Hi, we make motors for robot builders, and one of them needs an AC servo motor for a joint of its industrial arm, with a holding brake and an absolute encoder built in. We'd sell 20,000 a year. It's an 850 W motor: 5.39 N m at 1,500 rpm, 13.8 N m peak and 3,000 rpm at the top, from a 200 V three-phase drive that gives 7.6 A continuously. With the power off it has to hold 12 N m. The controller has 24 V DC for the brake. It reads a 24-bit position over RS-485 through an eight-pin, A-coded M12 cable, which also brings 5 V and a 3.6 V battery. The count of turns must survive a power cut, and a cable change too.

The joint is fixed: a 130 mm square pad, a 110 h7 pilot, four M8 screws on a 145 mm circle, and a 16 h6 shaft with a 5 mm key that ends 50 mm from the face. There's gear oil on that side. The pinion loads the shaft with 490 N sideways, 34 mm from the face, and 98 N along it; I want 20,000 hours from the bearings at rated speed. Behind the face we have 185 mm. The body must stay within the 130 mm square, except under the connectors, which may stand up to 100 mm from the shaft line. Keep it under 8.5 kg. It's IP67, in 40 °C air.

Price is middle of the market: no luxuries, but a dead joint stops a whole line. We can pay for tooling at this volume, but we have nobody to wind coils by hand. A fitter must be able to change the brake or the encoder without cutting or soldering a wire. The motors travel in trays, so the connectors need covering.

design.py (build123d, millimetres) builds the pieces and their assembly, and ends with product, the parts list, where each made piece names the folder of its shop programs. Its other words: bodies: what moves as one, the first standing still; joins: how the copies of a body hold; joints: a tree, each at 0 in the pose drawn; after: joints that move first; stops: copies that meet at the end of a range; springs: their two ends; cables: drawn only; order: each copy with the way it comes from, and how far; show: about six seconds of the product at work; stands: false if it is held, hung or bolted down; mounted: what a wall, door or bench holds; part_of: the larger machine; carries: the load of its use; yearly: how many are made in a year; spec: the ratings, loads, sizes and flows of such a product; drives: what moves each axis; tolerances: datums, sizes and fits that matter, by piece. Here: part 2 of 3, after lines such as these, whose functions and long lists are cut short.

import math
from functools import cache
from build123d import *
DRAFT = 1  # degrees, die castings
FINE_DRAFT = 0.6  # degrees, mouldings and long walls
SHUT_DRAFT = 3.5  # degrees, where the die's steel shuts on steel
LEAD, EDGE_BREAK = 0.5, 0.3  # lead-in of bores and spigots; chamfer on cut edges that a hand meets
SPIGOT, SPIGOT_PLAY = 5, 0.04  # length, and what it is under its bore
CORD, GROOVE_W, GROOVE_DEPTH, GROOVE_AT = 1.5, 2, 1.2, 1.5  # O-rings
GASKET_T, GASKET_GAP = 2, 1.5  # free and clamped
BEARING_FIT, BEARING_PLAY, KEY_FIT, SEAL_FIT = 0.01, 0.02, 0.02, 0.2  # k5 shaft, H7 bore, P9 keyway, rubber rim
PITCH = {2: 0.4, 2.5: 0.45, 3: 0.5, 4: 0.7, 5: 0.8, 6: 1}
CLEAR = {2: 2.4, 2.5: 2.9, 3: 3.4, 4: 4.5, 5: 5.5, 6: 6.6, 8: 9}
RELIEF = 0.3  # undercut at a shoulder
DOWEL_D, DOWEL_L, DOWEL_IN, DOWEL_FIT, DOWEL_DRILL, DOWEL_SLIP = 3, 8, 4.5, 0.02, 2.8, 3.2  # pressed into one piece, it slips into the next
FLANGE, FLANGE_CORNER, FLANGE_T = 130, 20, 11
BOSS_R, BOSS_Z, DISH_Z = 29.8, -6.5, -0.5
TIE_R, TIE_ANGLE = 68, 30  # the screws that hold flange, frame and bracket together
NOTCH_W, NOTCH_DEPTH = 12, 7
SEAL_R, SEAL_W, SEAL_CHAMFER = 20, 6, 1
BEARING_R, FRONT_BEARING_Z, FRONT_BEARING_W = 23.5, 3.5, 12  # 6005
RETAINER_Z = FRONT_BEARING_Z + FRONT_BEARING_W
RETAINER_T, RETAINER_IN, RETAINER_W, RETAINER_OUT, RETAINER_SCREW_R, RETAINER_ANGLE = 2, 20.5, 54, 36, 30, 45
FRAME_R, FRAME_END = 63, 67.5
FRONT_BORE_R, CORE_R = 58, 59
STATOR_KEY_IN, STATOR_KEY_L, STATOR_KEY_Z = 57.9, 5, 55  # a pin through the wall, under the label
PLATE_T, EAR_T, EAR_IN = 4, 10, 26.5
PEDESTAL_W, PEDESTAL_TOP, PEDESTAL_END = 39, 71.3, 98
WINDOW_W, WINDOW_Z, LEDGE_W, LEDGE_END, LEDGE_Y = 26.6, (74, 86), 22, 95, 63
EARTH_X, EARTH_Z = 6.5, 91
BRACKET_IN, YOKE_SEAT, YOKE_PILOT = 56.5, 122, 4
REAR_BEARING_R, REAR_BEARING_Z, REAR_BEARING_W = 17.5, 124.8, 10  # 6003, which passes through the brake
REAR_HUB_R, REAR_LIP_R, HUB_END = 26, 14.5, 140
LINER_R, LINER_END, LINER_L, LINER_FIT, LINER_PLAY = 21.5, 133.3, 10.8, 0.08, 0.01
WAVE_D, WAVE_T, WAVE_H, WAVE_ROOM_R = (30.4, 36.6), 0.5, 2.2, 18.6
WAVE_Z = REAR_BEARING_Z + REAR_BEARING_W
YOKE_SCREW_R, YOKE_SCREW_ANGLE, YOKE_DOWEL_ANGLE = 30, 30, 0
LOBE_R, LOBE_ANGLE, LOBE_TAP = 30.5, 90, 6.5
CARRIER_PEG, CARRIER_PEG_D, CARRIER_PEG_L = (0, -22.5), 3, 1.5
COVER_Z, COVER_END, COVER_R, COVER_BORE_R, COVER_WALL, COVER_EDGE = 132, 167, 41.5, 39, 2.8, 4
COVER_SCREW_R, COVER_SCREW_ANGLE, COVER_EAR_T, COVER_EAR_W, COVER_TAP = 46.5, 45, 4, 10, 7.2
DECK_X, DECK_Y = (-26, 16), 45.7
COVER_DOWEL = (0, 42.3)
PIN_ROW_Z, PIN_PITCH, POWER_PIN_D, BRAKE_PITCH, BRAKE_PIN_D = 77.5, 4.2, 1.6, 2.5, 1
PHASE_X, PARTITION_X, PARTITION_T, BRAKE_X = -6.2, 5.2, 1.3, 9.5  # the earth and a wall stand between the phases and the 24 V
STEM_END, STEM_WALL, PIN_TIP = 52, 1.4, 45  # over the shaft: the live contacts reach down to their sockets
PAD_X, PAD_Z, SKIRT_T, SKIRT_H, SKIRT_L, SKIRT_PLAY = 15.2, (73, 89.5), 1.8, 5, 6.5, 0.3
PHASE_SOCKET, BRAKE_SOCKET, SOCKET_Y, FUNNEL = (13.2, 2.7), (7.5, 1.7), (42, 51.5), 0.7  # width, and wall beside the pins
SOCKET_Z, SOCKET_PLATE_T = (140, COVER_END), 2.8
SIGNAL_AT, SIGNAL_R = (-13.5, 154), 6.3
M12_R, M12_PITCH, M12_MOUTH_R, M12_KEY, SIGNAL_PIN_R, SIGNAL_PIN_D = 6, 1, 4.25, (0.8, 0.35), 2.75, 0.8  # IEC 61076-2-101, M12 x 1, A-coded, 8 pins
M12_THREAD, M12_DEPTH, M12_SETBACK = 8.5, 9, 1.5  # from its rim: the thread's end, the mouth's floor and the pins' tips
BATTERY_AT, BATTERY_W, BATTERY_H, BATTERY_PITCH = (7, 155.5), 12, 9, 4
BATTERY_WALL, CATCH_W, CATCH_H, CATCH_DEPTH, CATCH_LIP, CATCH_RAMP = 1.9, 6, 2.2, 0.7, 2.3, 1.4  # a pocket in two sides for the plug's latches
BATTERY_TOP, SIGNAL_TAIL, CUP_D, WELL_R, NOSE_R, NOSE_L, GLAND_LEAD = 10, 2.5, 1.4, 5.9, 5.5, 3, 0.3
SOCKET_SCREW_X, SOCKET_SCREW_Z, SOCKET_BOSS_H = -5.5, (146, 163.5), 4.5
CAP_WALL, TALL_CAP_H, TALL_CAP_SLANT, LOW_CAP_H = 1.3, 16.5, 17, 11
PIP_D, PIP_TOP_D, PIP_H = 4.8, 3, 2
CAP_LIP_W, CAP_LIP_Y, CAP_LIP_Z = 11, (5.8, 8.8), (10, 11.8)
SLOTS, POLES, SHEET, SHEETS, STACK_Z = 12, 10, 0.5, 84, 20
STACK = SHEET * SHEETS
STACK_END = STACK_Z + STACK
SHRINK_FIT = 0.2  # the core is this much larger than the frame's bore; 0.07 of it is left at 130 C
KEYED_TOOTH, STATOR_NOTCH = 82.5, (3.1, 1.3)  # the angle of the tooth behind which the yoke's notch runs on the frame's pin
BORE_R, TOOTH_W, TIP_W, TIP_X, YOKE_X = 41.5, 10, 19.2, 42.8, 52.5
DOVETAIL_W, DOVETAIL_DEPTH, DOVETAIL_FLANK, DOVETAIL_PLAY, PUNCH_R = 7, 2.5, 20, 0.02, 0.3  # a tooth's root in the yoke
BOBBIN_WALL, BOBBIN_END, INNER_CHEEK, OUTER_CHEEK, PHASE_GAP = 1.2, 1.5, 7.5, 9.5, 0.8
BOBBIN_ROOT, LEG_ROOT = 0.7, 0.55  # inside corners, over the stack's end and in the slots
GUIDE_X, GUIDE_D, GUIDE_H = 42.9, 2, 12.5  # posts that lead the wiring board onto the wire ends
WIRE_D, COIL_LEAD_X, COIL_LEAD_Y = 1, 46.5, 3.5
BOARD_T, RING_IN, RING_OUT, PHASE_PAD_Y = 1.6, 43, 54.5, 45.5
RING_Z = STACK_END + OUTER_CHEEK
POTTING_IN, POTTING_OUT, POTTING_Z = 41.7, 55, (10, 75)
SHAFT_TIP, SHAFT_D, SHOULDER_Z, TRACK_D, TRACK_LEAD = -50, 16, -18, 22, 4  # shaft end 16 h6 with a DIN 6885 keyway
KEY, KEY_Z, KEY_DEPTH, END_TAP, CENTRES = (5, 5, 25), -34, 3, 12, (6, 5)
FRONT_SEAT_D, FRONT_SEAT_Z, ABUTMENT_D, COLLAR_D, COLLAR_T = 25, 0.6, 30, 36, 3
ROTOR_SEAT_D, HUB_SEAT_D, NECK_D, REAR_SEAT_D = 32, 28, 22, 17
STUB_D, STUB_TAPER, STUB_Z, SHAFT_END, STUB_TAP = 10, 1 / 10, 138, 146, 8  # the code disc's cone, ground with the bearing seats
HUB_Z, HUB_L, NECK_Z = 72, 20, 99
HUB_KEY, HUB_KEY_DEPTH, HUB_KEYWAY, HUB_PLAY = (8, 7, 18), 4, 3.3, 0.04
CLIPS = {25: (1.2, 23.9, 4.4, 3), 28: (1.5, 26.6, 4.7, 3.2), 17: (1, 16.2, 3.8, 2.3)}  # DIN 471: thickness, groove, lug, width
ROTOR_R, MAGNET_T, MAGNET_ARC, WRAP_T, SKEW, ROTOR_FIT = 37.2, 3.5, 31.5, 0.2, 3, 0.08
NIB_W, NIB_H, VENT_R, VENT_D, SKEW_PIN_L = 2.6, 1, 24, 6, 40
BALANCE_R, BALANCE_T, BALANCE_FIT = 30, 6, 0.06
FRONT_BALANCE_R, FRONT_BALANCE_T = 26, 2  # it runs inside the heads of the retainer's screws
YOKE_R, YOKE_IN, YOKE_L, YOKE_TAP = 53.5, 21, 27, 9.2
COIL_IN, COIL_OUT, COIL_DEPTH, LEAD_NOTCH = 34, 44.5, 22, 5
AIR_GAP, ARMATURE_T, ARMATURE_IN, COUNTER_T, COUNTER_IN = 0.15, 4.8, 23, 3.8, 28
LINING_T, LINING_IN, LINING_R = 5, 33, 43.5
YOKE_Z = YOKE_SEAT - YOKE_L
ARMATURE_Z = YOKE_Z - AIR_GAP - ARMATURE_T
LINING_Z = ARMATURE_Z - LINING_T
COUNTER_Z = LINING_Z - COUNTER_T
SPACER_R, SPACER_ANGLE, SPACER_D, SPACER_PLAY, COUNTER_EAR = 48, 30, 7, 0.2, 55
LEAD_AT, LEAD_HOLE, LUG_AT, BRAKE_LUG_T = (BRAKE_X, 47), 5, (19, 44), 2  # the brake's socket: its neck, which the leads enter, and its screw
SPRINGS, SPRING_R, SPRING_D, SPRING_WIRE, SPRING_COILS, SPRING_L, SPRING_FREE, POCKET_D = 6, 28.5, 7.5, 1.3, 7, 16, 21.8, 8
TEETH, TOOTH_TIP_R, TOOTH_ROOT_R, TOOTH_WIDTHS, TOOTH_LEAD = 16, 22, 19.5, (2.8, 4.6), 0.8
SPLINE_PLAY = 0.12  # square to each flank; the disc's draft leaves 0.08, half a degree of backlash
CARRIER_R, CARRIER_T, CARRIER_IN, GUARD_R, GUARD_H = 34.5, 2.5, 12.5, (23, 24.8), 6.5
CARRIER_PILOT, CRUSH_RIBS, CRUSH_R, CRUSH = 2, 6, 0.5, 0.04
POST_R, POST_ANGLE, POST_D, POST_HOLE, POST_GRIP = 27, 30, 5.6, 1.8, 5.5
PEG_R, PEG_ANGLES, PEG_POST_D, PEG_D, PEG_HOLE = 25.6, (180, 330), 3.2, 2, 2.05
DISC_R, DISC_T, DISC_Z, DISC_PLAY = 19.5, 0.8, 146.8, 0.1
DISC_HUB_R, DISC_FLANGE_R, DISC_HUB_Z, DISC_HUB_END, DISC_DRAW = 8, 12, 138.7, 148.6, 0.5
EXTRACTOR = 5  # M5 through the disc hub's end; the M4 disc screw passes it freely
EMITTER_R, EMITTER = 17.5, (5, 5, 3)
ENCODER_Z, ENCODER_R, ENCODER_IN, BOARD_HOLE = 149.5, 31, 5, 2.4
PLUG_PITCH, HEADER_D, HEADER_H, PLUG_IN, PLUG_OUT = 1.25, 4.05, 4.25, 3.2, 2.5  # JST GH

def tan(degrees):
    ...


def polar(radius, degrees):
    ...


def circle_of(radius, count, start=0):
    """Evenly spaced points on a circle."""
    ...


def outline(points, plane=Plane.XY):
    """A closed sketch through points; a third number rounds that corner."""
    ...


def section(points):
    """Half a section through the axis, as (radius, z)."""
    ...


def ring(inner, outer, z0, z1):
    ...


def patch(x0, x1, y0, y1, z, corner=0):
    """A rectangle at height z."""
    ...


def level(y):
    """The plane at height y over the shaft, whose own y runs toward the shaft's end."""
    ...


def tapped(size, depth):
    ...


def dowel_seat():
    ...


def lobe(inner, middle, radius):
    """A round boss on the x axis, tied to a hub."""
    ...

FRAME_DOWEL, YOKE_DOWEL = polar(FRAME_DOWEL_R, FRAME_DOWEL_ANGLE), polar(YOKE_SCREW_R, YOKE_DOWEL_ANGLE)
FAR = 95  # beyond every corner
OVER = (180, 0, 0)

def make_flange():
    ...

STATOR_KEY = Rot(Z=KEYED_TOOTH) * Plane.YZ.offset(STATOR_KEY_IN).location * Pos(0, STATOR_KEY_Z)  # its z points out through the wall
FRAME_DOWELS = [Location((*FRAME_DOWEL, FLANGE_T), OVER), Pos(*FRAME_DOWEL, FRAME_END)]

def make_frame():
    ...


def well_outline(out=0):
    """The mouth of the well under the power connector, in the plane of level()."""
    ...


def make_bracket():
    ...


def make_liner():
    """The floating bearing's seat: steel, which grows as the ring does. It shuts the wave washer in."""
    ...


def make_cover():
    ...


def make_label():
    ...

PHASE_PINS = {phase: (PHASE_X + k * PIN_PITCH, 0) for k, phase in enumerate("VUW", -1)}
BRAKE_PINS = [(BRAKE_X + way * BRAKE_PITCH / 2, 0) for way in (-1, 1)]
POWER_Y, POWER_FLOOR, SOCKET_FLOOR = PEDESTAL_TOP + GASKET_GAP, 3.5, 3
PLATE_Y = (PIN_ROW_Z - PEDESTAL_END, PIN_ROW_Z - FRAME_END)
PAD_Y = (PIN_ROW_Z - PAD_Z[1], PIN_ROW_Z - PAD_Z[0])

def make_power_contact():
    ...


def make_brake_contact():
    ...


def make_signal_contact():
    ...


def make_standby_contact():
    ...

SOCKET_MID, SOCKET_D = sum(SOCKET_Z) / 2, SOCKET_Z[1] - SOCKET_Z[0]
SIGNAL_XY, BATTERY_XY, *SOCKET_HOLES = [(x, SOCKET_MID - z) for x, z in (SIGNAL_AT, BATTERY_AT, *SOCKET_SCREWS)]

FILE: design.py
SIGNAL_PINS = [(SIGNAL_XY[0] + x, SIGNAL_XY[1] + y) for x, y in [*circle_of(SIGNAL_PIN_R, 7, 90 - 180 / 7), (0, 0)]]  # 1 and 2 beside the key, 8 in the middle
BATTERY_PINS = [(BATTERY_XY[0] + way * BATTERY_PITCH / 2, BATTERY_XY[1]) for way in (1, -1)]
M12_Z, BATTERY_END = SOCKET_PLATE_T + SOCKET_BOSS_H, SOCKET_PLATE_T + BATTERY_H
SIGNAL_END = M12_Z + M12_THREAD
M12_FLOOR, CATCH_Z = SIGNAL_END - M12_DEPTH, BATTERY_END - CATCH_LIP


def signal_inserts():
    return [Pos(*p) * make_signal_contact() for p in SIGNAL_PINS] + [Pos(*p) * make_standby_contact() for p in BATTERY_PINS]


def make_encoder_housing(inserts=True):
    face = BATTERY_W / 2
    with BuildPart() as nose:
        revolve(section([(NOSE_R - 1.3, 0), (NOSE_R, 0), (NOSE_R, GLAND_LEAD - NOSE_L), (NOSE_R - GLAND_LEAD, -NOSE_L), (NOSE_R - 1.2, -NOSE_L)]), Axis.Z)
    with BuildPart() as tower:  # a collar for the cap, then the thread for the plug's nut
        revolve(section([(0, SOCKET_PLATE_T), (SIGNAL_R, SOCKET_PLATE_T), (SIGNAL_R - 0.05, M12_Z), (M12_R, M12_Z), (M12_R, SIGNAL_END - 0.6), (M12_R - 0.6, SIGNAL_END), (0, SIGNAL_END)]), Axis.Z)
    with BuildPart() as catch:  # a ramp at the rim, and under it the pocket that a latch drops into
        extrude(outline([(face, BATTERY_END), (face - CATCH_DEPTH, BATTERY_END), (face, BATTERY_END - CATCH_RAMP)], Plane.YZ), CATCH_W / 2, both=True)
        extrude(level(face) * patch(-CATCH_W / 2, CATCH_W / 2, -CATCH_Z, CATCH_H - CATCH_Z, 0), -CATCH_DEPTH, taper=DRAFT)
    with BuildPart() as housing:
        extrude(patch(*DECK_X, -SOCKET_D / 2, SOCKET_D / 2, 0, 1), SOCKET_PLATE_T, taper=DRAFT)
        with Locations(SIGNAL_XY, BATTERY_XY):  # two noses carry the O-rings
            add(nose.part)
        with Locations(SIGNAL_XY):
            add(tower.part)
        with BuildSketch(Plane.XY.offset(SOCKET_PLATE_T)):
            with Locations(BATTERY_XY):
                RectangleRounded(BATTERY_W, BATTERY_W, 2)
        extrude(amount=BATTERY_H, taper=FINE_DRAFT)
        with Locations(BATTERY_XY), PolarLocations(0, 2):
            add(catch.part, mode=Mode.SUBTRACT)
        with BuildSketch(Plane.XY.offset(SOCKET_PLATE_T)):
            with Locations(SOCKET_HOLES[0]):
                Circle(2.4)
        extrude(amount=SOCKET_BOSS_H, taper=DRAFT)
        with BuildSketch(Plane.XY.offset(M12_FLOOR)):  # the mouths, each with a key for its plug
            with Locations(SIGNAL_XY):
                Circle(M12_MOUTH_R)
                with Locations((0, M12_MOUTH_R)):
                    Rectangle(M12_KEY[0], 2 * M12_KEY[1], mode=Mode.SUBTRACT)
        extrude(amount=M12_DEPTH, taper=-FINE_DRAFT, mode=Mode.SUBTRACT)
        half, (x, y) = face - BATTERY_WALL, BATTERY_XY
        extrude(outline([(x - half, y - half, 0.8), (x + half, y - half, 0.8), (x + half, y + half - 1.2), (x + half - 1.2, y + half), (x - half, y + half, 0.8)],
                        Plane.XY.offset(BATTERY_END)), SOCKET_FLOOR - BATTERY_END, taper=FINE_DRAFT, mode=Mode.SUBTRACT)
        if inserts:
            add(signal_inserts(), mode=Mode.SUBTRACT)
        with Locations(*SOCKET_HOLES):
            Hole(CLEAR[2] / 2, SIGNAL_END)
    return housing.part


def blind_socket(xs, diameter, sizes, seat):
    """The body of a socket whose floating contacts take the power connector's pins through funnels; it stands on the plane z = seat."""
    middle, (width, wall) = sum(xs) / len(xs), sizes
    with BuildPart() as socket:
        extrude(patch(middle - width / 2, middle + width / 2, *SOCKET_Y, seat), PIN_ROW_Z + math.copysign(wall, PIN_ROW_Z - seat) - seat)
        with Locations(*[level(SOCKET_Y[1]) * Pos(x, -PIN_ROW_Z) for x in xs]):
            CounterSinkHole(diameter / 2, diameter / 2 + FUNNEL, SOCKET_Y[1] - PIN_TIP + 1.5, 60)
    return socket.part


PHASE_PADS = {phase: (x, PHASE_PAD_Y) for phase, (x, _) in PHASE_PINS.items()}
PHASE_HOLE, PHASE_TAIL = 1.5, (1.2, 2.4)


@cache
def make_phase_socket():
    with BuildPart() as socket:
        add(blind_socket([x for x, _ in PHASE_PINS.values()], POWER_PIN_D, PHASE_SOCKET, RING_Z + BOARD_T))
        with Locations(*[(*pad, RING_Z + BOARD_T) for pad in PHASE_PADS.values()]):
            Cylinder(PHASE_TAIL[0] / 2, PHASE_TAIL[1], align=(Align.CENTER, Align.CENTER, Align.MAX))
    return socket.part


def make_brake_socket():
    with BuildPart() as socket:
        add(blind_socket([x for x, _ in BRAKE_PINS], BRAKE_PIN_D, BRAKE_SOCKET, COUNTER_Z))
        with BuildSketch(Plane.XY.offset(COUNTER_Z)):
            with Locations(LUG_AT):
                add(lobe(BRAKE_X - LUG_AT[0] + BRAKE_SOCKET[0] / 2 - 1, 0, 3.2))
                Circle(CLEAR[3] / 2, mode=Mode.SUBTRACT)
        extrude(amount=-BRAKE_LUG_T)
        with Locations((*LEAD_AT, COUNTER_Z)):
            Cylinder(LEAD_HOLE / 2 - 0.1, COUNTER_T, align=(Align.CENTER, Align.CENTER, Align.MIN))
    return socket.part


CAP_GRIP = 0.3  # a cap is this much smaller than the connector that it is stretched over


@cache
def tall_cap_room():
    with BuildPart() as room:
        with BuildSketch():
            Circle(SIGNAL_R - CAP_GRIP / 2)
        extrude(amount=TALL_CAP_H + 4, taper=FINE_DRAFT)
        split(bisect_by=Plane.XY.rotated((0, -TALL_CAP_SLANT, 0)).moved(Pos(0, 0, TALL_CAP_H - CAP_WALL - 0.2)), keep=Keep.BOTTOM)
    return room.part


def make_tall_cap():
    """A soft cap with a flared rim and a slanted crown."""
    grip = SIGNAL_R
    with BuildPart() as cap:
        revolve(section([(0, 0), (grip + CAP_WALL + 0.7, 0), (grip + CAP_WALL + 0.6, 1), (grip + CAP_WALL + 0.2, 2.5), (grip + CAP_WALL - 0.4, TALL_CAP_H + 4), (0, TALL_CAP_H + 4)]), Axis.Z)
        split(bisect_by=Plane.XY.rotated((0, -TALL_CAP_SLANT, 0)).moved(Pos(0, 0, TALL_CAP_H)), keep=Keep.BOTTOM)
        fillet(cap.faces().filter_by(GeomType.PLANE).sort_by(Axis.Z)[-1].edges(), 1.6)
        add(tall_cap_room(), mode=Mode.SUBTRACT)
    return cap.part


@cache
def low_cap_room():
    with BuildPart() as room:
        with BuildSketch():
            RectangleRounded(BATTERY_W - CAP_GRIP, BATTERY_W - CAP_GRIP, 2)
        extrude(amount=LOW_CAP_H - CAP_WALL, taper=FINE_DRAFT)
        with Locations((0, 0, LOW_CAP_H - CAP_WALL)):  # cores the pip out
            Cone(PIP_TOP_D / 2, PIP_TOP_D / 4, PIP_H, align=(Align.CENTER, Align.CENTER, Align.MIN))
    return room.part


def make_low_cap():
    """A soft square cap with a flared rim, a round pip on its crown, and a lip in front to lift it by."""
    grip, top = BATTERY_W, LOW_CAP_H + PIP_H
    with BuildPart() as lip:
        extrude(patch(-CAP_LIP_W / 2, CAP_LIP_W / 2, *CAP_LIP_Y, CAP_LIP_Z[0], 1.1), CAP_LIP_Z[1] - CAP_LIP_Z[0], taper=SHUT_DRAFT)
        fillet(lip.faces().sort_by(Axis.Z)[-1].edges(), 0.7)
    with BuildPart() as cap:
        with BuildSketch():
            RectangleRounded(grip + 2 * CAP_WALL + 0.2, grip + 2 * CAP_WALL + 0.2, 3.2)
        extrude(amount=LOW_CAP_H, taper=1.5 * DRAFT)
        fillet(cap.faces().sort_by(Axis.Z)[-1].edges(), 1.4)
        with BuildSketch():
            RectangleRounded(grip + 2 * CAP_WALL + 1.4, grip + 2 * CAP_WALL + 1.4, 3.8)
        extrude(amount=1.2, taper=15)
        revolve(section([(0, LOW_CAP_H), (PIP_D / 2, LOW_CAP_H), (PIP_TOP_D / 2, top, 0.8), (0, top)]), Axis.Z)
        add(lip.part)
        add(low_cap_room(), mode=Mode.SUBTRACT)
    return cap.part


# ================================================================ shaft
SHAFT_RELIEF = 1.2


def clip_groove(diameter, z):
    """A DIN 471 groove that starts at z, as (root, top, from, to)."""
    thick, root = CLIPS[diameter][:2]
    return root / 2, diameter / 2 + BEARING_FIT, z, z + thick + 0.1


def relief(diameter, z):
    return diameter / 2 - RELIEF, (diameter + BEARING_FIT * (diameter in (FRONT_SEAT_D, REAR_SEAT_D))) / 2, z, z + SHAFT_RELIEF


def stub_r(z):
    return (STUB_D - STUB_TAPER * (z - STUB_Z)) / 2


FRONT_CLIP_Z, HUB_CLIP_Z = FRONT_BEARING_Z - CLIPS[FRONT_SEAT_D][0], HUB_Z + HUB_L
COLLAR_Z, ROTOR_SEAT_END = STACK_Z - COLLAR_T, STACK_END + BALANCE_T + 1
SHAFT_FRONT = [(SHAFT_D / 2 - 1, SHAFT_TIP), (SHAFT_D / 2, SHAFT_TIP + 1), (SHAFT_D / 2, SHOULDER_Z, 0.4), (TRACK_D / 2 - 1, SHOULDER_Z), (TRACK_D / 2, SHOULDER_Z + TRACK_LEAD),
               (TRACK_D / 2, FRONT_SEAT_Z, 0.4), (FRONT_SEAT_D / 2 - 0.3, FRONT_SEAT_Z), ((FRONT_SEAT_D + BEARING_FIT) / 2, FRONT_SEAT_Z + 0.3),
               ((FRONT_SEAT_D + BEARING_FIT) / 2, RETAINER_Z), (ABUTMENT_D / 2, RETAINER_Z), (ABUTMENT_D / 2, COLLAR_Z),
               (COLLAR_D / 2 - LEAD, COLLAR_Z), (COLLAR_D / 2, COLLAR_Z + LEAD), (COLLAR_D / 2, STACK_Z)]
SHAFT_REAR = [(stub_r(SHAFT_END) - 0.3, SHAFT_END), (stub_r(SHAFT_END - 0.3), SHAFT_END - 0.3), (STUB_D / 2, STUB_Z), (REAR_SEAT_D / 2 - LEAD, STUB_Z),
              ((REAR_SEAT_D + BEARING_FIT) / 2, STUB_Z - LEAD), ((REAR_SEAT_D + BEARING_FIT) / 2, REAR_BEARING_Z),
              (NECK_D / 2, REAR_BEARING_Z), (NECK_D / 2, NECK_Z), (HUB_SEAT_D / 2, NECK_Z - 3), (HUB_SEAT_D / 2, HUB_Z),
              (ROTOR_SEAT_D / 2 - 0.3, HUB_Z), (ROTOR_SEAT_D / 2 - 0.3, ROTOR_SEAT_END + 1), (ROTOR_SEAT_D / 2, ROTOR_SEAT_END), (ROTOR_SEAT_D / 2, STACK_Z)]  # knurled under the rotor
FRONT_GROOVES = [clip_groove(FRONT_SEAT_D, FRONT_CLIP_Z - 0.1), relief(FRONT_SEAT_D, RETAINER_Z - SHAFT_RELIEF)]
REAR_GROOVES = [relief(STUB_D, STUB_Z), clip_groove(REAR_SEAT_D, WAVE_Z), relief(REAR_SEAT_D, REAR_BEARING_Z), clip_groove(HUB_SEAT_D, HUB_CLIP_Z), relief(HUB_SEAT_D, HUB_Z), relief(ROTOR_SEAT_D, STACK_Z)]
KEYWAYS = [(KEY, KEY_Z, SHAFT_D / 2 - KEY_DEPTH), (HUB_KEY, HUB_Z + HUB_L / 2, HUB_SEAT_D / 2 - HUB_KEY_DEPTH)]  # key, middle, floor


def make_shaft():
    with BuildPart() as shaft:
        revolve(section([(0, SHAFT_TIP), *SHAFT_FRONT, *SHAFT_REAR[::-1], (0, SHAFT_END)]), Axis.Z)
        for groove in FRONT_GROOVES + REAR_GROOVES:
            revolve(ring(*groove), Axis.Z, mode=Mode.SUBTRACT)
        for (width, height, length), z, floor in KEYWAYS:
            with BuildSketch(level(floor)):
                with Locations((0, -z)):
                    SlotOverall(length, width - KEY_FIT, rotation=90)
            extrude(amount=height, mode=Mode.SUBTRACT)
        with Locations(Location((0, 0, SHAFT_TIP), OVER)):  # holds the pinion on
            add(tapped(5, END_TAP), mode=Mode.SUBTRACT)
        with Locations((0, 0, SHAFT_END)):  # holds the code disc's hub
            add(tapped(4, STUB_TAP), mode=Mode.SUBTRACT)
        for mouth, z, inward in zip(CENTRES, (SHAFT_TIP, SHAFT_END), (1, -1)):  # 60 degree centres for grinding
            revolve(section([(0, z), (mouth / 2, z), (0, z + inward * mouth / 2 / tan(30))]), Axis.Z, mode=Mode.SUBTRACT)
    return shaft.part


# ================================================================ stator: all; a tooth points along x
HALF_SLOT = 180 / SLOTS
TOOTH_PLACES = PolarLocations(0, SLOTS, KEYED_TOOTH % (2 * HALF_SLOT)).locations
COIL_X = (TIP_X + BOBBIN_WALL, YOKE_X - BOBBIN_WALL)
CORE_HALF = TOOTH_W / 2 + BOBBIN_WALL


def slot_edge(x):
    """How far a coil may reach from its tooth's middle."""
    return x * tan(HALF_SLOT) - PHASE_GAP / 2


def dovetail(play=0):
    """The corners of a tooth's root, or with play those of its seat in the yoke."""
    neck, depth = DOVETAIL_W / 2 + play, DOVETAIL_DEPTH + play
    end = neck + depth * tan(DOVETAIL_FLANK)
    return [(YOKE_X, -neck), (YOKE_X + depth, -end), (YOKE_X + depth, end), (YOKE_X, neck)]


def make_stator_lamination():
    """The yoke: a closed ring, which the frame grips all round, with a flat and a dovetail seat for each tooth."""
    with BuildPart() as sheet:
        with BuildSketch() as flat:
            Circle(CORE_R + SHRINK_FIT / 2)
            RegularPolygon(YOKE_X, SLOTS, major_radius=False, rotation=HALF_SLOT, mode=Mode.SUBTRACT)
            with PolarLocations(0, SLOTS):
                add(outline([(BORE_R, 0), *dovetail(DOVETAIL_PLAY)]), mode=Mode.SUBTRACT)
            fillet(flat.face().inner_wires().vertices(), PUNCH_R)
            with Locations((CORE_R, 0)):  # the notch for the frame's pin
                RectangleRounded(2 * STATOR_NOTCH[1], STATOR_NOTCH[0], PUNCH_R, mode=Mode.SUBTRACT)
        extrude(amount=SHEET)
    return sheet.part


def make_tooth_lamination():
    """A stack of these is wound on its own, and then slid into the yoke."""
    flank = [(BORE_R - 3, TIP_W / 2), (TIP_X, TIP_W / 2), (TIP_X, TOOTH_W / 2), (YOKE_X, TOOTH_W / 2)]
    with BuildPart() as sheet:
        with BuildSketch():
            add(outline([*[(x, -y) for x, y in flank], *[(x, y, PUNCH_R) for x, y in dovetail()], *flank[::-1]]))
            Circle(BORE_R, mode=Mode.SUBTRACT)
        extrude(amount=SHEET)
    return sheet.part


@cache
def make_insulator():
    """Half a bobbin: it seats on the stack's end at z = 0, and its two legs line the slots."""
    cheeks = ((TIP_X, COIL_X[0], slot_edge(TIP_X), INNER_CHEEK), (COIL_X[1], YOKE_X, slot_edge(COIL_X[1]), OUTER_CHEEK))
    leg = [(TIP_X, TOOTH_W / 2), (YOKE_X, TOOTH_W / 2), (YOKE_X, cheeks[1][2]), (COIL_X[1], cheeks[1][2]),
           (COIL_X[1], CORE_HALF, LEG_ROOT), (COIL_X[0], CORE_HALF, LEG_ROOT), (COIL_X[0], cheeks[0][2]), (TIP_X, cheeks[0][2])]
    with BuildPart() as insulator:
        for x0, x1, half, high in cheeks:
            extrude(patch(x0, x1, -half, half, 0), high, taper=FINE_DRAFT)
        extrude(outline([(-CORE_HALF, 0), (CORE_HALF, 0), (CORE_HALF, BOBBIN_END, 1.4), (-CORE_HALF, BOBBIN_END, 1.4)], Plane.YZ.offset(TIP_X + 0.5)), YOKE_X - TIP_X - 1)
        fillet(insulator.edges().filter_by(lambda edge: 0 < edge.center().Z < BOBBIN_END + 0.1 and edge.bounding_box().size.X < 0.1), BOBBIN_ROOT)
        for way in (1, -1):
            extrude(outline([(x, way * y, *corner) for x, y, *corner in leg]), 0.1 - STACK / 2, taper=0.5)
    return insulator.part


@cache
def make_lead_insulator():
    """The half at the wires' ends, with a post for the wiring board."""
    top = GUIDE_D / 2 - GUIDE_H * tan(FINE_DRAFT)
    with BuildPart() as post:
        revolve(section([(0, 0), (GUIDE_D / 2, 0), (top, GUIDE_H - LEAD), (top - 0.3, GUIDE_H), (0, GUIDE_H)]), Axis.Z)
    with BuildPart() as insulator:
        add([make_insulator(), Pos(GUIDE_X, 0) * post.part])
    return insulator.part


@cache
def coil_envelope(past=0):
    """The wound shape and its two wire ends, about the stack's middle; it grows with the slot's width."""
    with BuildPart() as coil:
        for x in (COIL_X[0] - past, COIL_X[1] + past):
            build = slot_edge(x) - CORE_HALF
            with BuildSketch(Plane.YZ.offset(x)):
                RectangleRounded(2 * slot_edge(x), STACK + 2 * (BOBBIN_END + build), build + 1.4)
        loft(ruled=True)
        with BuildSketch():
            with Locations((COIL_LEAD_X, COIL_LEAD_Y), (COIL_LEAD_X, -COIL_LEAD_Y)):
                Circle(WIRE_D / 2)
        extrude(amount=STACK / 2 + OUTER_CHEEK + BOARD_T + 0.8)
    return coil.part


def make_coil():
    """33 turns, 1.09 over the enamel, in a room that holds 35; drawn as one body"""
    with BuildPart() as coil:
        add(coil_envelope())
        with BuildSketch(Plane.YZ):
            RectangleRounded(2 * CORE_HALF, STACK + 2 * BOBBIN_END, 1.4)
        extrude(amount=CORE_R, mode=Mode.SUBTRACT)
        fillet([edge for cheek in coil.faces().filter_by(Plane.YZ) for edge in cheek.inner_wires().edges()], BOBBIN_ROOT)
    return coil.part


COIL_PADS = [[tuple((place * Pos(COIL_LEAD_X, way * COIL_LEAD_Y)).position)[:2] for way in (-1, 1)] for place in TOOTH_PLACES]
COIL_HOLE = 1.4


def make_wiring_board():
    with BuildPart() as board:
        revolve(ring(RING_IN, RING_OUT, 0, BOARD_T), Axis.Z)
        with Locations(*[pad for pair in COIL_PADS for pad in pair]):
            Hole(COIL_HOLE / 2)
        with Locations(*PHASE_PADS.values()):
            Hole(PHASE_HOLE / 2)
        with Locations(TOOTH_PLACES), Locations((GUIDE_X, 0)):
            Hole(GUIDE_D / 2)
    return board.part


STACK_MID = Pos(0, 0, STACK_Z + STACK / 2)
INSULATOR_ENDS = [Location((0, 0, STACK_Z), OVER), Pos(0, 0, STACK_END)]


def make_front_potting():
    """With the rear potting it is one vacuum casting that also fills the slots; drawn as its two ends"""
    clear = FLANGE_T + SPIGOT + 0.5
    with BuildPart() as resin:
        revolve(section([(POTTING_IN, POTTING_Z[0], 0.5), (POTTING_OUT - 0.3, POTTING_Z[0], 0.5), (POTTING_OUT, clear), (FRONT_BORE_R, clear), (FRONT_BORE_R, STACK_Z), (POTTING_IN, STACK_Z)]), Axis.Z)
        with Locations(TOOTH_PLACES):
            add(STACK_MID * coil_envelope(0.5), mode=Mode.SUBTRACT)
            add(INSULATOR_ENDS[0] * make_insulator(), mode=Mode.SUBTRACT)
    return resin.part


def make_rear_potting():
    with BuildPart() as resin:
        revolve(section([(POTTING_IN, STACK_END), (POTTING_OUT + 0.7, STACK_END), (POTTING_OUT + 0.4, POTTING_Z[1], 0.5), (POTTING_IN, POTTING_Z[1], 0.5)]), Axis.Z)
        with Locations(TOOTH_PLACES):
            add(STACK_MID * coil_envelope(0.5), mode=Mode.SUBTRACT)
            add(INSULATOR_ENDS[1] * make_lead_insulator(), mode=Mode.SUBTRACT)
        revolve(ring(RING_IN, RING_OUT, RING_Z, RING_Z + BOARD_T), Axis.Z, mode=Mode.SUBTRACT)
        add(make_phase_socket(), mode=Mode.SUBTRACT)
    return resin.part


# ================================================================ rotor: all
def make_rotor_lamination():
    """Its poles lie half the skew off its holes, so that one core turned over and pinned to the other gives the whole skew."""
    with BuildPart() as sheet:
        with BuildSketch():
            Circle(ROTOR_R)
            with PolarLocations(ROTOR_R, POLES, 180 / POLES + SKEW / 2):  # nibs that space the magnets
                Rectangle(2 * NIB_H, NIB_W)
            with PolarLocations(VENT_R, 4):  # two for the stacking pins, two for the skew pins
                Circle(VENT_D / 2, mode=Mode.SUBTRACT)
            Circle((ROTOR_SEAT_D - ROTOR_FIT) / 2, mode=Mode.SUBTRACT)
        extrude(amount=SHEET)
    return sheet.part


def make_magnet():
    with BuildPart() as magnet:
        revolve(ring(ROTOR_R + 0.03, ROTOR_R + MAGNET_T, 0.05, STACK / 2 - 0.05).rotate(Axis.Z, -MAGNET_ARC / 2), Axis.Z, MAGNET_ARC)
    return magnet.part


def make_wrap():
    with BuildPart() as wrap:
        revolve(ring(ROTOR_R + MAGNET_T, ROTOR_R + MAGNET_T + WRAP_T, 0, STACK), Axis.Z)
    return wrap.part


def make_balance_ring():
    """Closes the rotor's stack, and is spot-drilled to balance it."""
    with BuildPart() as balance:
        revolve(ring((ROTOR_SEAT_D - BALANCE_FIT) / 2, BALANCE_R, 0, BALANCE_T), Axis.Z)
    return balance.part


def make_front_balance_ring():
    """The second plane for balancing, on the shaft's collar."""
    with BuildPart() as balance:
        revolve(ring((COLLAR_D - BALANCE_FIT) / 2, FRONT_BALANCE_R, 0, FRONT_BALANCE_T), Axis.Z)
    return balance.part


def make_retainer():
    with BuildPart() as retainer:
        with BuildSketch():
            RectangleRounded(RETAINER_W, RETAINER_W, 6)
            Circle(RETAINER_IN, mode=Mode.SUBTRACT)
            with PolarLocations(RETAINER_SCREW_R, 4, RETAINER_ANGLE):
                Circle(CLEAR[3] / 2, mode=Mode.SUBTRACT)
        extrude(amount=RETAINER_T)
    return retainer.part


# ================================================================ brake: all
SPRING_PLACES, SPACER_PLACES = circle_of(SPRING_R, SPRINGS), circle_of(SPACER_R, 3, SPACER_ANGLE)
POCKET_DEPTH, SPACER_L, SPACER_TAP = SPRING_L - AIR_GAP, YOKE_Z - LINING_Z, 7.4
YOKE_PROFILE = [(YOKE_R - LEAD, 0), (YOKE_R - 0.02, LEAD), (YOKE_R - 0.02, YOKE_L - LEAD), (YOKE_R - LEAD, YOKE_L)]
YOKE_HOLE = [(YOKE_IN + 1, 0), (YOKE_IN, 1), (YOKE_IN, YOKE_L)]
LEAD_ANGLE = math.degrees(math.atan2(*LEAD_AT[::-1]))


def make_yoke():
    """The magnet's body; its pole faces lie at z = 0."""
    with BuildPart() as yoke:
        revolve(section(YOKE_PROFILE + YOKE_HOLE[::-1]), Axis.Z)
        revolve(ring(COIL_IN, COIL_OUT, 0, COIL_DEPTH), Axis.Z, mode=Mode.SUBTRACT)
        extrude(patch(BRAKE_X - LEAD_NOTCH / 2, BRAKE_X + LEAD_NOTCH / 2, COIL_OUT - 4, FAR, 0), LEAD_NOTCH, mode=Mode.SUBTRACT)
        with Locations(*SPRING_PLACES):
            Hole(POCKET_D / 2, POCKET_DEPTH)
        with Locations(*[Location((*place, 0), OVER) for place in SPACER_PLACES]):
            add(tapped(4, SPACER_TAP), mode=Mode.SUBTRACT)
        with Locations((0, 0, YOKE_L)), PolarLocations(YOKE_SCREW_R, 3, YOKE_SCREW_ANGLE):
            add(tapped(4, YOKE_TAP), mode=Mode.SUBTRACT)
        with Locations((*YOKE_DOWEL, YOKE_L)):
            add(dowel_seat(), mode=Mode.SUBTRACT)
    return yoke.part


def make_brake_coil():
    """1300 turns, taped and drawn as one body"""
    with BuildPart() as coil:
        revolve(ring(COIL_IN + 0.1, COIL_OUT - 0.1, 0.8, COIL_DEPTH), Axis.Z)
    return coil.part


def make_armature():
    with BuildPart() as armature:
        with BuildSketch():
            Circle(YOKE_R)
            Circle(ARMATURE_IN, mode=Mode.SUBTRACT)
            with PolarLocations(SPACER_R + SPACER_D / 2, 3, SPACER_ANGLE):  # the spacers guide it and take its torque
                SlotCenterToCenter(SPACER_D, SPACER_D + SPACER_PLAY, mode=Mode.SUBTRACT)
            with PolarLocations(SPACER_R + SPACER_D / 2, 1, LEAD_ANGLE):  # the way for the coil's leads
                SlotCenterToCenter(SPACER_D, LEAD_NOTCH + 1, mode=Mode.SUBTRACT)
        extrude(amount=ARMATURE_T)
    return armature.part


@cache
def counter_blank():
    ear = COUNTER_EAR - SPACER_R
    with BuildPart() as plate:
        with BuildSketch() as flat:
            Circle(SPACER_R - 1)
            with Locations(*SPACER_PLACES):
                Circle(ear)
            SlotArc(Edge.make_line(LEAD_AT, LUG_AT), 2 * ear)  # for the socket
            fillet([v for v in flat.vertices() if abs(math.hypot(v.X, v.Y) - SPACER_R + 1) < 0.01 and abs(v.Y) > 1], 5)
            Circle(COUNTER_IN, mode=Mode.SUBTRACT)
            with Locations(*SPACER_PLACES):
                Circle(CLEAR[4] / 2, mode=Mode.SUBTRACT)
            with Locations(LEAD_AT):
                Circle(LEAD_HOLE / 2, mode=Mode.SUBTRACT)
        extrude(amount=COUNTER_T)
    return plate.part


def make_counter_plate():
    with BuildPart() as plate:
        add(counter_blank())
        with Locations(LUG_AT):  # M3
            Hole(3 / 2)
    return plate.part


def make_spacer():
    with BuildPart() as spacer:
        revolve(ring(CLEAR[4] / 2, SPACER_D / 2, 0, SPACER_L), Axis.Z)
    return spacer.part


def make_brake_spring():
    with BuildPart() as spring:
        revolve(ring(SPRING_D / 2 - SPRING_WIRE, SPRING_D / 2, 0, SPRING_L), Axis.Z)
    return spring.part


def spline_outline(play=0, z=0):
    """The teeth of the hub, or with play the hole that slides on them."""
    flank = math.degrees(math.atan2(TOOTH_WIDTHS[1] - TOOTH_WIDTHS[0], 2 * (TOOTH_TIP_R - TOOTH_ROOT_R)))
    tip, root = (width / 2 + play * tan(45 - flank / 2) for width in TOOTH_WIDTHS)
    tooth = [(TOOTH_ROOT_R + play, -root), (TOOTH_TIP_R + play, -tip), (TOOTH_TIP_R + play, tip), (TOOTH_ROOT_R + play, root)]
    return outline([tuple(Vector(x, y).rotate(Axis.Z, 360 * k / TEETH))[:2] for k in range(TEETH) for x, y in tooth], Plane.XY.offset(z))


def make_brake_hub():
    """The teeth's rear ends are chamfered all round, to find the friction disc."""
    with BuildPart() as hub:
        extrude(spline_outline(), HUB_L - TOOTH_LEAD)
        extrude(spline_outline(-0.2, HUB_L - TOOTH_LEAD), TOOTH_LEAD, taper=45)
        with BuildSketch():
            Circle((HUB_SEAT_D + HUB_PLAY) / 2)
            Rectangle(HUB_KEY[0] + HUB_PLAY, HUB_SEAT_D / 2 + HUB_KEYWAY, align=(Align.CENTER, Align.MIN))
        extrude(amount=HUB_L, mode=Mode.SUBTRACT)
    return hub.part

def make_friction_disc(stock=0):
    """Faced to the thickness that sets the air gap."""
    rim = lambda z: (LINING_R - z * tan(DRAFT), z)
    with BuildPart() as disc:
        revolve(section([(0, 0.5), (LINING_IN - 0.5, 0.5), (LINING_IN + stock, -stock), rim(-stock), rim(LINING_T + stock),
                         (LINING_IN + stock, LINING_T + stock), (LINING_IN - 0.5, LINING_T - 0.5), (0, LINING_T - 0.5)]), Axis.Z)
        extrude(spline_outline(SPLINE_PLAY, 0.5), LINING_T, taper=FINE_DRAFT, mode=Mode.SUBTRACT)
        extrude(spline_outline(SPLINE_PLAY + 0.4, 0.5), 0.5, taper=45, mode=Mode.SUBTRACT)  # lead-in
    return disc.part


# ================================================================ encoder: all
POST_PLACES, LOBE_PLACES, PEG_PLACES = circle_of(POST_R, 3, POST_ANGLE), circle_of(LOBE_R, 3, LOBE_ANGLE), [polar(PEG_R, angle) for angle in PEG_ANGLES]
DISC_SEAT, DISC_HUB_L, POST_H, EMITTER_SINK = DISC_Z - DISC_HUB_Z, DISC_HUB_END - DISC_HUB_Z, ENCODER_Z - HUB_END, 0.8
CONE_L = SHAFT_END + DISC_DRAW - DISC_HUB_Z
DISC_HUB_OUT = [(DISC_HUB_R, 0), (DISC_HUB_R, DISC_SEAT - 2), (DISC_FLANGE_R, DISC_SEAT - 2), (DISC_FLANGE_R, DISC_SEAT), (DISC_HUB_R, DISC_SEAT),
                (DISC_HUB_R, DISC_HUB_L - 0.3), (DISC_HUB_R - 0.3, DISC_HUB_L)]
DISC_HUB_BORE = [(stub_r(DISC_HUB_Z) + 0.3, 0), *[(stub_r(DISC_HUB_Z + z), z) for z in (0.3, CONE_L)], (EXTRACTOR / 2, CONE_L)]


def make_disc_hub():
    """Its screw, at 1 N m, draws it onto the shaft's cone, where it sits without play; an M5 screw in the same hole pushes it off."""
    with BuildPart() as hub:
        revolve(section([*DISC_HUB_OUT, (EXTRACTOR / 2, DISC_HUB_L), *DISC_HUB_BORE[::-1]]), Axis.Z)
    return hub.part


def make_code_disc():
    """Its play lets the tracks be centred on the hub's cone under a microscope, within 0.003, before the glue is cured."""
    with BuildPart() as disc:
        revolve(ring(DISC_HUB_R + DISC_PLAY, DISC_R, 0, DISC_T), Axis.Z)
    return disc.part


def make_turn_magnet():
    with BuildPart() as magnet:
        revolve(ring(DISC_HUB_R + 0.03, DISC_FLANGE_R - 0.5, 0, DISC_HUB_END - DISC_Z - DISC_T), Axis.Z)
    return magnet.part


def make_carrier():
    """A ring with a pilot, a guard round the disc, and three posts and two pegs for the board."""
    pilot, foot = REAR_LIP_R - 0.12, -CARRIER_PILOT
    with BuildPart() as carrier:
        revolve(section([(CARRIER_IN, foot), (pilot - 0.4, foot), (pilot, foot + 0.4), (pilot, 0), (CARRIER_R, 0), (CARRIER_R - 0.1, CARRIER_T), (CARRIER_IN + 0.1, CARRIER_T)]), Axis.Z)
        with PolarLocations(REAR_LIP_R + CRUSH - CRUSH_R, CRUSH_RIBS):  # crush ribs centre it without play
            Cylinder(CRUSH_R, CARRIER_PILOT - 0.5, align=(Align.CENTER, Align.CENTER, Align.MAX))
        with Locations(CARRIER_PEG):  # and a peg clocks it
            Cone(CARRIER_PEG_D / 2 - 0.15, CARRIER_PEG_D / 2 - 0.03, CARRIER_PEG_L, align=(Align.CENTER, Align.CENTER, Align.MAX))
        revolve(section([(GUARD_R[0], CARRIER_T), (GUARD_R[1], CARRIER_T), (GUARD_R[1] - 0.15, CARRIER_T + GUARD_H), (GUARD_R[0] + 0.15, CARRIER_T + GUARD_H)]), Axis.Z)
        extrude(patch(EMITTER_R, CARRIER_R, -3, 3, CARRIER_T), GUARD_H + 1, taper=-2 * DRAFT, mode=Mode.SUBTRACT)  # the way for the emitter's lead
        with BuildSketch(Plane.XY.offset(CARRIER_T)):
            with Locations(*POST_PLACES):
                Circle(POST_D / 2)
            with Locations(*PEG_PLACES):
                Circle(PEG_POST_D / 2)
        extrude(amount=POST_H - CARRIER_T, taper=DRAFT)
        with Locations(*[(*place, POST_H) for place in PEG_PLACES]):
            Cylinder(PEG_D / 2, BOARD_T, align=(Align.CENTER, Align.CENTER, Align.MIN))
        chamfer(carrier.edges().group_by(Axis.Z)[-1], 0.3)
        with Locations((EMITTER_R, 0, CARRIER_T - EMITTER_SINK)):
            Box(EMITTER[0] + 0.1, EMITTER[1] + 0.1, EMITTER_SINK, align=(Align.CENTER, Align.CENTER, Align.MIN), mode=Mode.SUBTRACT)
        for z, diameter, depth in ((POST_H, POST_HOLE, -POST_GRIP), (0, POST_D - 2.6, POST_H - POST_GRIP)):  # for the tapping screws, and cored from below
            with BuildSketch(Plane.XY.offset(z)):
                with Locations(*POST_PLACES):
                    Circle(diameter / 2)
            extrude(amount=depth, taper=FINE_DRAFT, mode=Mode.SUBTRACT)
        with Locations(*LOBE_PLACES):
            Hole(CLEAR[3] / 2)
    return carrier.part


def make_emitter():
    with BuildPart() as emitter:
        Box(*EMITTER, align=(Align.CENTER, Align.CENTER, Align.MIN))
        with Locations((0, 0, EMITTER[2])):
            Cone(2, 1, 0.8, align=(Align.CENTER, Align.CENTER, Align.MIN))
    return emitter.part


def make_encoder_board():
    with BuildPart() as board:
        revolve(ring(ENCODER_IN, ENCODER_R, 0, BOARD_T), Axis.Z)
        with Locations(*POST_PLACES):
            Hole(BOARD_HOLE / 2)
        with Locations(*PEG_PLACES):
            Hole(PEG_HOLE / 2)
    return board.part


# ================================================================ gasket
def make_power_gasket():
    """Soft sheet, 50 Shore A, round the well and inside the screws; two ears between the housing's pads place it."""
    half, ear = PAD_X - 0.5, PEDESTAL_W / 2 - 0.5
    with BuildPart() as gasket:
        with BuildSketch():
            add(patch(-half, half, *PLATE_Y, 0, 1))
            add(patch(-ear, ear, PAD_Y[0] + 0.4, PAD_Y[1] - 0.4, 0, 1))
            with Locations((0, PIN_ROW_Z)):
                add(well_outline(0.2), mode=Mode.SUBTRACT)
        extrude(amount=GASKET_T)
    return gasket.part


# ================================================================ standard and bought parts
def socket_screw(size, length, head, high, key):
    """ISO 4762."""
    edge, tip = size / 10, 0.6 * PITCH[size]
    with BuildPart() as screw:
        revolve(section([(0, -length), (size / 2 - tip, -length), (size / 2, tip - length), (size / 2, 0), (head / 2, 0), (head / 2, high - edge), (head / 2 - edge, high), (0, high)]), Axis.Z)
        with BuildSketch(Plane.XY.offset(high)):
            RegularPolygon(key / 2, 6, major_radius=False)
        extrude(amount=-0.55 * high, mode=Mode.SUBTRACT)
    return screw.part


def pan_screw(size, length, head, high, point=0.35):
    """ISO 7045, or with a longer point a tapping screw."""
    with BuildPart() as screw:
        revolve(section([(0, -length), (max(size / 2 - point, 0.2), -length), (size / 2, point - length), (size / 2, 0), (head / 2, 0), (head / 2, high, 0.55 * high), (0, high)]), Axis.Z)
        with BuildSketch(Plane.XY.offset(high)):
            Rectangle(0.55 * head, 0.12 * head)
            Rectangle(0.12 * head, 0.55 * head)
        extrude(amount=-0.55 * high, mode=Mode.SUBTRACT)
    return screw.part


def make_button_screw():
    """ISO 7380 M3 x 8."""
    with BuildPart() as screw:
        revolve(section([(0, -8), (1.15, -8), (1.5, -7.65), (1.5, 0), (2.85, 0), (2.85, 0.3), (2.3, 1.1), (1.3, 1.65), (0, 1.65)]), Axis.Z)
        with BuildSketch(Plane.XY.offset(1.65)):
            RegularPolygon(1, 6, major_radius=False)
        extrude(amount=-1, mode=Mode.SUBTRACT)
    return screw.part


FRONT_BEARING = (FRONT_SEAT_D / 2, 16, 20.2, BEARING_R, FRONT_BEARING_W, 3.2)  # radii of bore, shoulders and outside; width; radius of the balls
REAR_BEARING = (REAR_SEAT_D / 2, 11.4, 15, REAR_BEARING_R, REAR_BEARING_W, 2.4)


def bearing_inner(bore, shoulder, race, rim, width, ball):
    with BuildPart() as inner:
        revolve(section([(bore, 0, 0.6), (shoulder, 0), (shoulder, width), (bore, width, 0.6)]), Axis.Z)
        with Locations((0, 0, width / 2)):
            Torus((bore + rim) / 2, ball, mode=Mode.SUBTRACT)
    return inner.part


def bearing_outer(bore, shoulder, race, rim, width, ball):
    """The outer ring with the row of balls and their seals, which lie a little below its faces."""
    r = shoulder + 0.1
    with BuildPart() as outer:
        revolve(section([(r, 0.3), (race, 0.3), (race, 0), (rim, 0, 0.6), (rim, width, 0.6), (race, width), (race, width - 0.3), (r, width - 0.3)]), Axis.Z)
        with Locations((0, 0, width / 2)):
            Torus((bore + rim) / 2, ball - 0.02)
    return outer.part


def dowel(length):
    """ISO 2338."""
    with BuildPart() as pin:
        Cylinder(DOWEL_D / 2, length, align=(Align.CENTER, Align.CENTER, Align.MIN))
        chamfer(pin.edges().filter_by(GeomType.CIRCLE), 0.3)
    return pin.part


def make_skew_pin():
    """ISO 8752."""
    r, wall, lead = VENT_D / 2, 1.2, 1.3
    with BuildPart() as pin:
        revolve(section([(r - wall, 0), (r - wall / 2, 0), (r, -lead), (r, lead - SKEW_PIN_L), (r - wall / 2, -SKEW_PIN_L), (r - wall, -SKEW_PIN_L)]), Axis.Z)
        Box(0.7, VENT_D, SKEW_PIN_L, align=(Align.CENTER, Align.MAX, Align.MAX), mode=Mode.SUBTRACT)
    return pin.part


def make_oil_seal():
    """22 x 40 x 6 with two lips; its sprung lip faces the gear oil."""
    r = TRACK_D / 2
    with BuildPart() as seal:
        revolve(section([(SEAL_R - 0.5, 0), (SEAL_R + SEAL_FIT / 2, 0.7), (SEAL_R + SEAL_FIT / 2, SEAL_W - 0.5), (SEAL_R - 0.5, SEAL_W), (r + 1.5, SEAL_W), (r, SEAL_W - 0.4), (r, SEAL_W - 0.8), (r + 1.4, SEAL_W - 2),
                         (r, 1.8), (r + 1.2, 0.3), (r + 2, 0.3), (r + 2.3, 0.8), (r + 5.5, 0.8), (r + 5.8, 1.6), (r + 6.6, 1.6), (r + 7, 0)]), Axis.Z)
    return seal.part


def o_ring(bore):
    with BuildPart() as cord:
        Torus((bore + CORD) / 2, CORD / 2)
    return cord.part


def parallel_key(width, height, length):
    """DIN 6885 A."""
    with BuildPart() as key:
        with BuildSketch():
            SlotOverall(length, width)
        extrude(amount=height)
        chamfer(key.edges().group_by(Axis.Z)[0] + key.edges().group_by(Axis.Z)[-1], 0.3)
    return key.part


def circlip(diameter):
    """DIN 471, sprung into its groove."""
    thick, root, lug, width = CLIPS[diameter]
    inner, across = root / 2, 4
    with BuildPart() as clip:
        with BuildSketch():
            with Locations((0, 0.2 * width)):
                Circle(inner + 0.8 * width)
            with Locations((-across, -0.6 * inner), (across, -0.6 * inner)):
                Rectangle(4, inner + lug, align=(Align.CENTER, Align.MAX))
            Circle(inner + lug, mode=Mode.INTERSECT)
            Circle(inner, mode=Mode.SUBTRACT)
            Rectangle(4, inner + 2 * lug, align=(Align.CENTER, Align.MAX), mode=Mode.SUBTRACT)
            with Locations(*[(way * across, -math.sqrt((inner + lug - 2) ** 2 - across**2)) for way in (1, -1)]):
                Circle(1, mode=Mode.SUBTRACT)
        extrude(amount=thick)
    return clip.part


def make_wave_washer():
    """Three waves, at its working height."""
    wave = (WAVE_H - WAVE_T) / 2
    rims = [Edge.make_spline([(*polar(d / 2, a), wave + wave * math.cos(math.radians(3 * a))) for a in range(0, 360, 10)], periodic=True) for d in WAVE_D]
    with BuildPart() as washer:
        extrude(Face.make_surface_from_curves(*rims), amount=WAVE_T, dir=(0, 0, 1))
    return washer.part


def plug_width(ways):
    return (ways + 1) * PLUG_PITCH


def header(ways):
    """A side-entry socket; its mouth lies at y = 0, and a window in its roof takes the plug's latch."""
    half = plug_width(ways) / 2
    with BuildPart() as socket:
        extrude(patch(-half - 1, half + 1, -HEADER_D, 0, 0), HEADER_H)
        extrude(patch(-half - 0.05, half + 0.05, -PLUG_IN, 0, 0.6), HEADER_H - 1.2, mode=Mode.SUBTRACT)
        extrude(patch(-1, 1, 0.4 - PLUG_IN, -1, HEADER_H - 1), 1, mode=Mode.SUBTRACT)
    return socket.part


def plug(ways):
    """The crimp housing on the leads, as it sits in its socket; the latch keys it."""
    half, top = plug_width(ways) / 2, HEADER_H - 0.65
    with BuildPart() as housing:
        extrude(patch(-half, half, -PLUG_IN, PLUG_OUT, 0.6), top - 0.6)
        extrude(outline([(0.5 - PLUG_IN, top), (-1.05, top), (-1.05, top + 0.4), (-1.4, top + 0.4)], Plane.YZ), 0.8, both=True)
    return housing.part


LUG_T, LUG_BARREL, LUG_END, LOCK_T = 0.75, 3.3, 9, 0.4


def make_lock_washer():
    """DIN 6798 A 3.2, pressed flat; its teeth are left off"""
    with BuildPart() as washer:
        revolve(ring(1.6, 3, 0, LOCK_T), Axis.Z)
    return washer.part


def make_earth_lug():
    """A bare crimp ring terminal for M3 and 1.5 mm2."""
    with BuildPart() as lug:
        with BuildSketch():
            Circle(2.85)
            Rectangle(4.8, 2.8, align=(Align.MAX, Align.CENTER))
            Circle(1.6, mode=Mode.SUBTRACT)
        extrude(amount=LUG_T)
        with BuildSketch(Plane.YZ.offset(-LUG_END)):
            with Locations((0, LUG_BARREL / 2)):
                Circle(LUG_BARREL / 2)
                Circle(LUG_BARREL / 2 - LUG_T, mode=Mode.SUBTRACT)
        extrude(amount=4.8)
    return lug.part


# ================================================================ assembly
MOTOR = Location(Plane(origin=(0, 0, FLANGE / 2), x_dir=(-1, 0, 0), z_dir=(0, 1, 0)))
POWER = MOTOR * level(POWER_Y).location * Pos(0, -PIN_ROW_Z)
SOCKET = MOTOR * level(DECK_Y).location * Pos(0, -SOCKET_MID)
EARTH = MOTOR * level(LEDGE_Y).location * Pos(EARTH_X, -EARTH_Z)
SQUEEZE = (GASKET_T + GASKET_GAP) / 2
HAIRPIN_R = 2.6
RING_MID = GROOVE_AT + GROOVE_W / 2
ROW_TURNS = (-SKEW / 2, SKEW / 2)  # the two rows of magnets, half a cogging period apart
ROW_SIDES = (Location((0, 0, SHEET), OVER), Pos())  # the front core is turned over
DOWELS = [*FRAME_DOWELS, Pos(*YOKE_DOWEL, YOKE_SEAT), Location((*COVER_DOWEL, COVER_Z), OVER)]
PLUG_Z = ENCODER_Z + BOARD_T + HEADER_H / 2


def at(z, x=0, y=0):
    return MOTOR * Pos(x, y, z)


def facing_back(z, x, y):
    """For a screw that goes in from the front."""
    return MOTOR * Location((x, y, z), OVER)


def on_board(place, turn=0):
    return at(ENCODER_Z + BOARD_T, *place) * Rot(Z=turn)


def key_place(z, floor):
    return MOTOR * level(floor).location * Pos(0, -z) * Rot(Z=90)


if __name__ == "__main__":
    stator_sheet, tooth_sheet, rotor_sheet, coil, magnet = make_stator_lamination(), make_tooth_lamination(), make_rotor_lamination(), make_coil(), make_magnet()
    insulator, lead_insulator = make_insulator(), make_lead_insulator()
    spring, spacer, button_screw, pin, skew_pin = make_brake_spring(), make_spacer(), make_button_screw(), dowel(DOWEL_L), make_skew_pin()
    m6x16, m5x20 = socket_screw(6, 16, 10, 6, 5), socket_screw(5, 20, 8.5, 5, 4)
    m4x20, m4x16, m4x10, m4x8 = [socket_screw(4, length, 7, 4, 3) for length in (20, 16, 10, 8)]
    m3x8, m25x10, tapping = pan_screw(3, 8, 5.6, 2.4), pan_screw(2.5, 10, 5, 2.1), pan_screw(2.2, 6.5, 4.2, 1.8, 1.7)
    power_pin, brake_pin, signal_pin, standby_pin = make_power_contact(), make_brake_contact(), make_signal_contact(), make_standby_contact()
    nose_ring = o_ring(2 * NOSE_R)
    assembly = Compound(children=[
        MOTOR * make_flange(),  # Front flange-1
        MOTOR * make_frame(),  # Frame-1
        MOTOR * make_bracket(),  # Rear bracket-1
        MOTOR * make_cover(),  # Encoder cover-1
        MOTOR * make_label(),  # Label-1
        *[facing_back(NOTCH_DEPTH, *p) * m6x16 for p in circle_of(TIE_R, 4, TIE_ANGLE)],  # Flange screw
        *[at(FRAME_END + EAR_T, *p) * m5x20 for p in circle_of(TIE_R, 4, TIE_ANGLE)],  # Bracket screw
        *[at(COVER_Z + COVER_EAR_T, *p) * m4x10 for p in circle_of(COVER_SCREW_R, 4, COVER_SCREW_ANGLE)],  # Cover screw
        *[MOTOR * place * Pos(Z=-DOWEL_IN) * pin for place in DOWELS],  # Dowel
        MOTOR * STATOR_KEY * dowel(STATOR_KEY_L),  # Stator key-1
        at(FLANGE_T + RING_MID) * o_ring(2 * (FRONT_BORE_R - CORD)),  # Flange O-ring-1
        at(FRAME_END - RING_MID) * o_ring(2 * (CORE_R - CORD)),  # Bracket O-ring-1
        at(COVER_Z + RING_MID) * o_ring(2 * (COVER_BORE_R - CORD)),  # Cover O-ring-1
        at(BOSS_Z) * make_oil_seal(),  # Oil seal-1
        *[stator_sheet.moved(at(STACK_Z + k * SHEET) * Rot(Z=KEYED_TOOTH)) for k in range(SHEETS)],  # Stator lamination
        *[tooth_sheet.moved(at(STACK_Z + k * SHEET) * tooth) for tooth in TOOTH_PLACES for k in range(SHEETS)],  # Stator tooth lamination
        *[MOTOR * tooth * INSULATOR_ENDS[0] * insulator for tooth in TOOTH_PLACES],  # Tooth insulator
        *[MOTOR * tooth * INSULATOR_ENDS[1] * lead_insulator for tooth in TOOTH_PLACES],  # Lead insulator
        *[MOTOR * tooth * STACK_MID * coil for tooth in TOOTH_PLACES],  # Stator coil
        at(RING_Z) * make_wiring_board(),  # Wiring board-1
        MOTOR * make_phase_socket(),  # Phase socket-1
        MOTOR * make_front_potting(),  # Front potting-1
        MOTOR * make_rear_potting(),  # Rear potting-1
        MOTOR * make_shaft(),  # Shaft-1
        key_place(*KEYWAYS[0][1:]) * parallel_key(*KEY),  # Output key-1
        *[rotor_sheet.moved(at(STACK_Z + k * SHEET) * ROW_SIDES[2 * k // SHEETS]) for k in range(SHEETS)],  # Rotor lamination
        *[at(STACK_Z + (STACK + SKEW_PIN_L) / 2) * place * skew_pin for place in PolarLocations(VENT_R, 2)],  # Skew pin
        *[at(STACK_Z + row * STACK / 2) * Rot(Z=turn + 360 * k / POLES) * magnet for row, turn in enumerate(ROW_TURNS) for k in range(POLES)],  # Rotor magnet
        at(STACK_Z) * make_wrap(),  # Magnet wrap-1
        at(STACK_END) * make_balance_ring(),  # Balance ring-1
        at(STACK_Z - FRONT_BALANCE_T) * make_front_balance_ring(),  # Front balance ring-1
        at(FRONT_BEARING_Z) * bearing_inner(*FRONT_BEARING),  # Front bearing inner-1
        at(FRONT_BEARING_Z) * bearing_outer(*FRONT_BEARING),  # Front bearing outer-1
        at(FRONT_CLIP_Z) * circlip(FRONT_SEAT_D),  # Front circlip-1
        at(RETAINER_Z) * make_retainer(),  # Bearing retainer-1
        *[at(RETAINER_Z + RETAINER_T, *p) * button_screw for p in circle_of(RETAINER_SCREW_R, 4, RETAINER_ANGLE)],  # Retainer screw
        at(REAR_BEARING_Z) * bearing_inner(*REAR_BEARING),  # Rear bearing inner-1
        at(REAR_BEARING_Z) * bearing_outer(*REAR_BEARING),  # Rear bearing outer-1
        at(LINER_END - LINER_L) * make_liner(),  # Bearing liner-1
        at(WAVE_Z) * circlip(REAR_SEAT_D),  # Rear circlip-1
        at(WAVE_Z) * make_wave_washer(),  # Wave washer-1
        key_place(*KEYWAYS[1][1:]) * parallel_key(*HUB_KEY),  # Hub key-1
        at(HUB_Z) * make_brake_hub(),  # Brake hub-1
        at(HUB_CLIP_Z) * circlip(HUB_SEAT_D),  # Hub circlip-1
        at(YOKE_Z) * make_yoke(),  # Brake yoke-1
        at(YOKE_Z) * make_brake_coil(),  # Brake coil-1
        *[at(YOKE_Z - AIR_GAP, *p) * spring for p in SPRING_PLACES],  # Brake spring
        at(ARMATURE_Z) * make_armature(),  # Brake armature-1
        at(LINING_Z) * make_friction_disc(),  # Friction disc-1
        *[at(LINING_Z, *p) * spacer for p in SPACER_PLACES],  # Brake spacer
        at(COUNTER_Z) * make_counter_plate(),  # Counter plate-1
        *[facing_back(COUNTER_Z, *p) * m4x20 for p in SPACER_PLACES],  # Brake screw
        MOTOR * make_brake_socket(),  # Brake socket-1
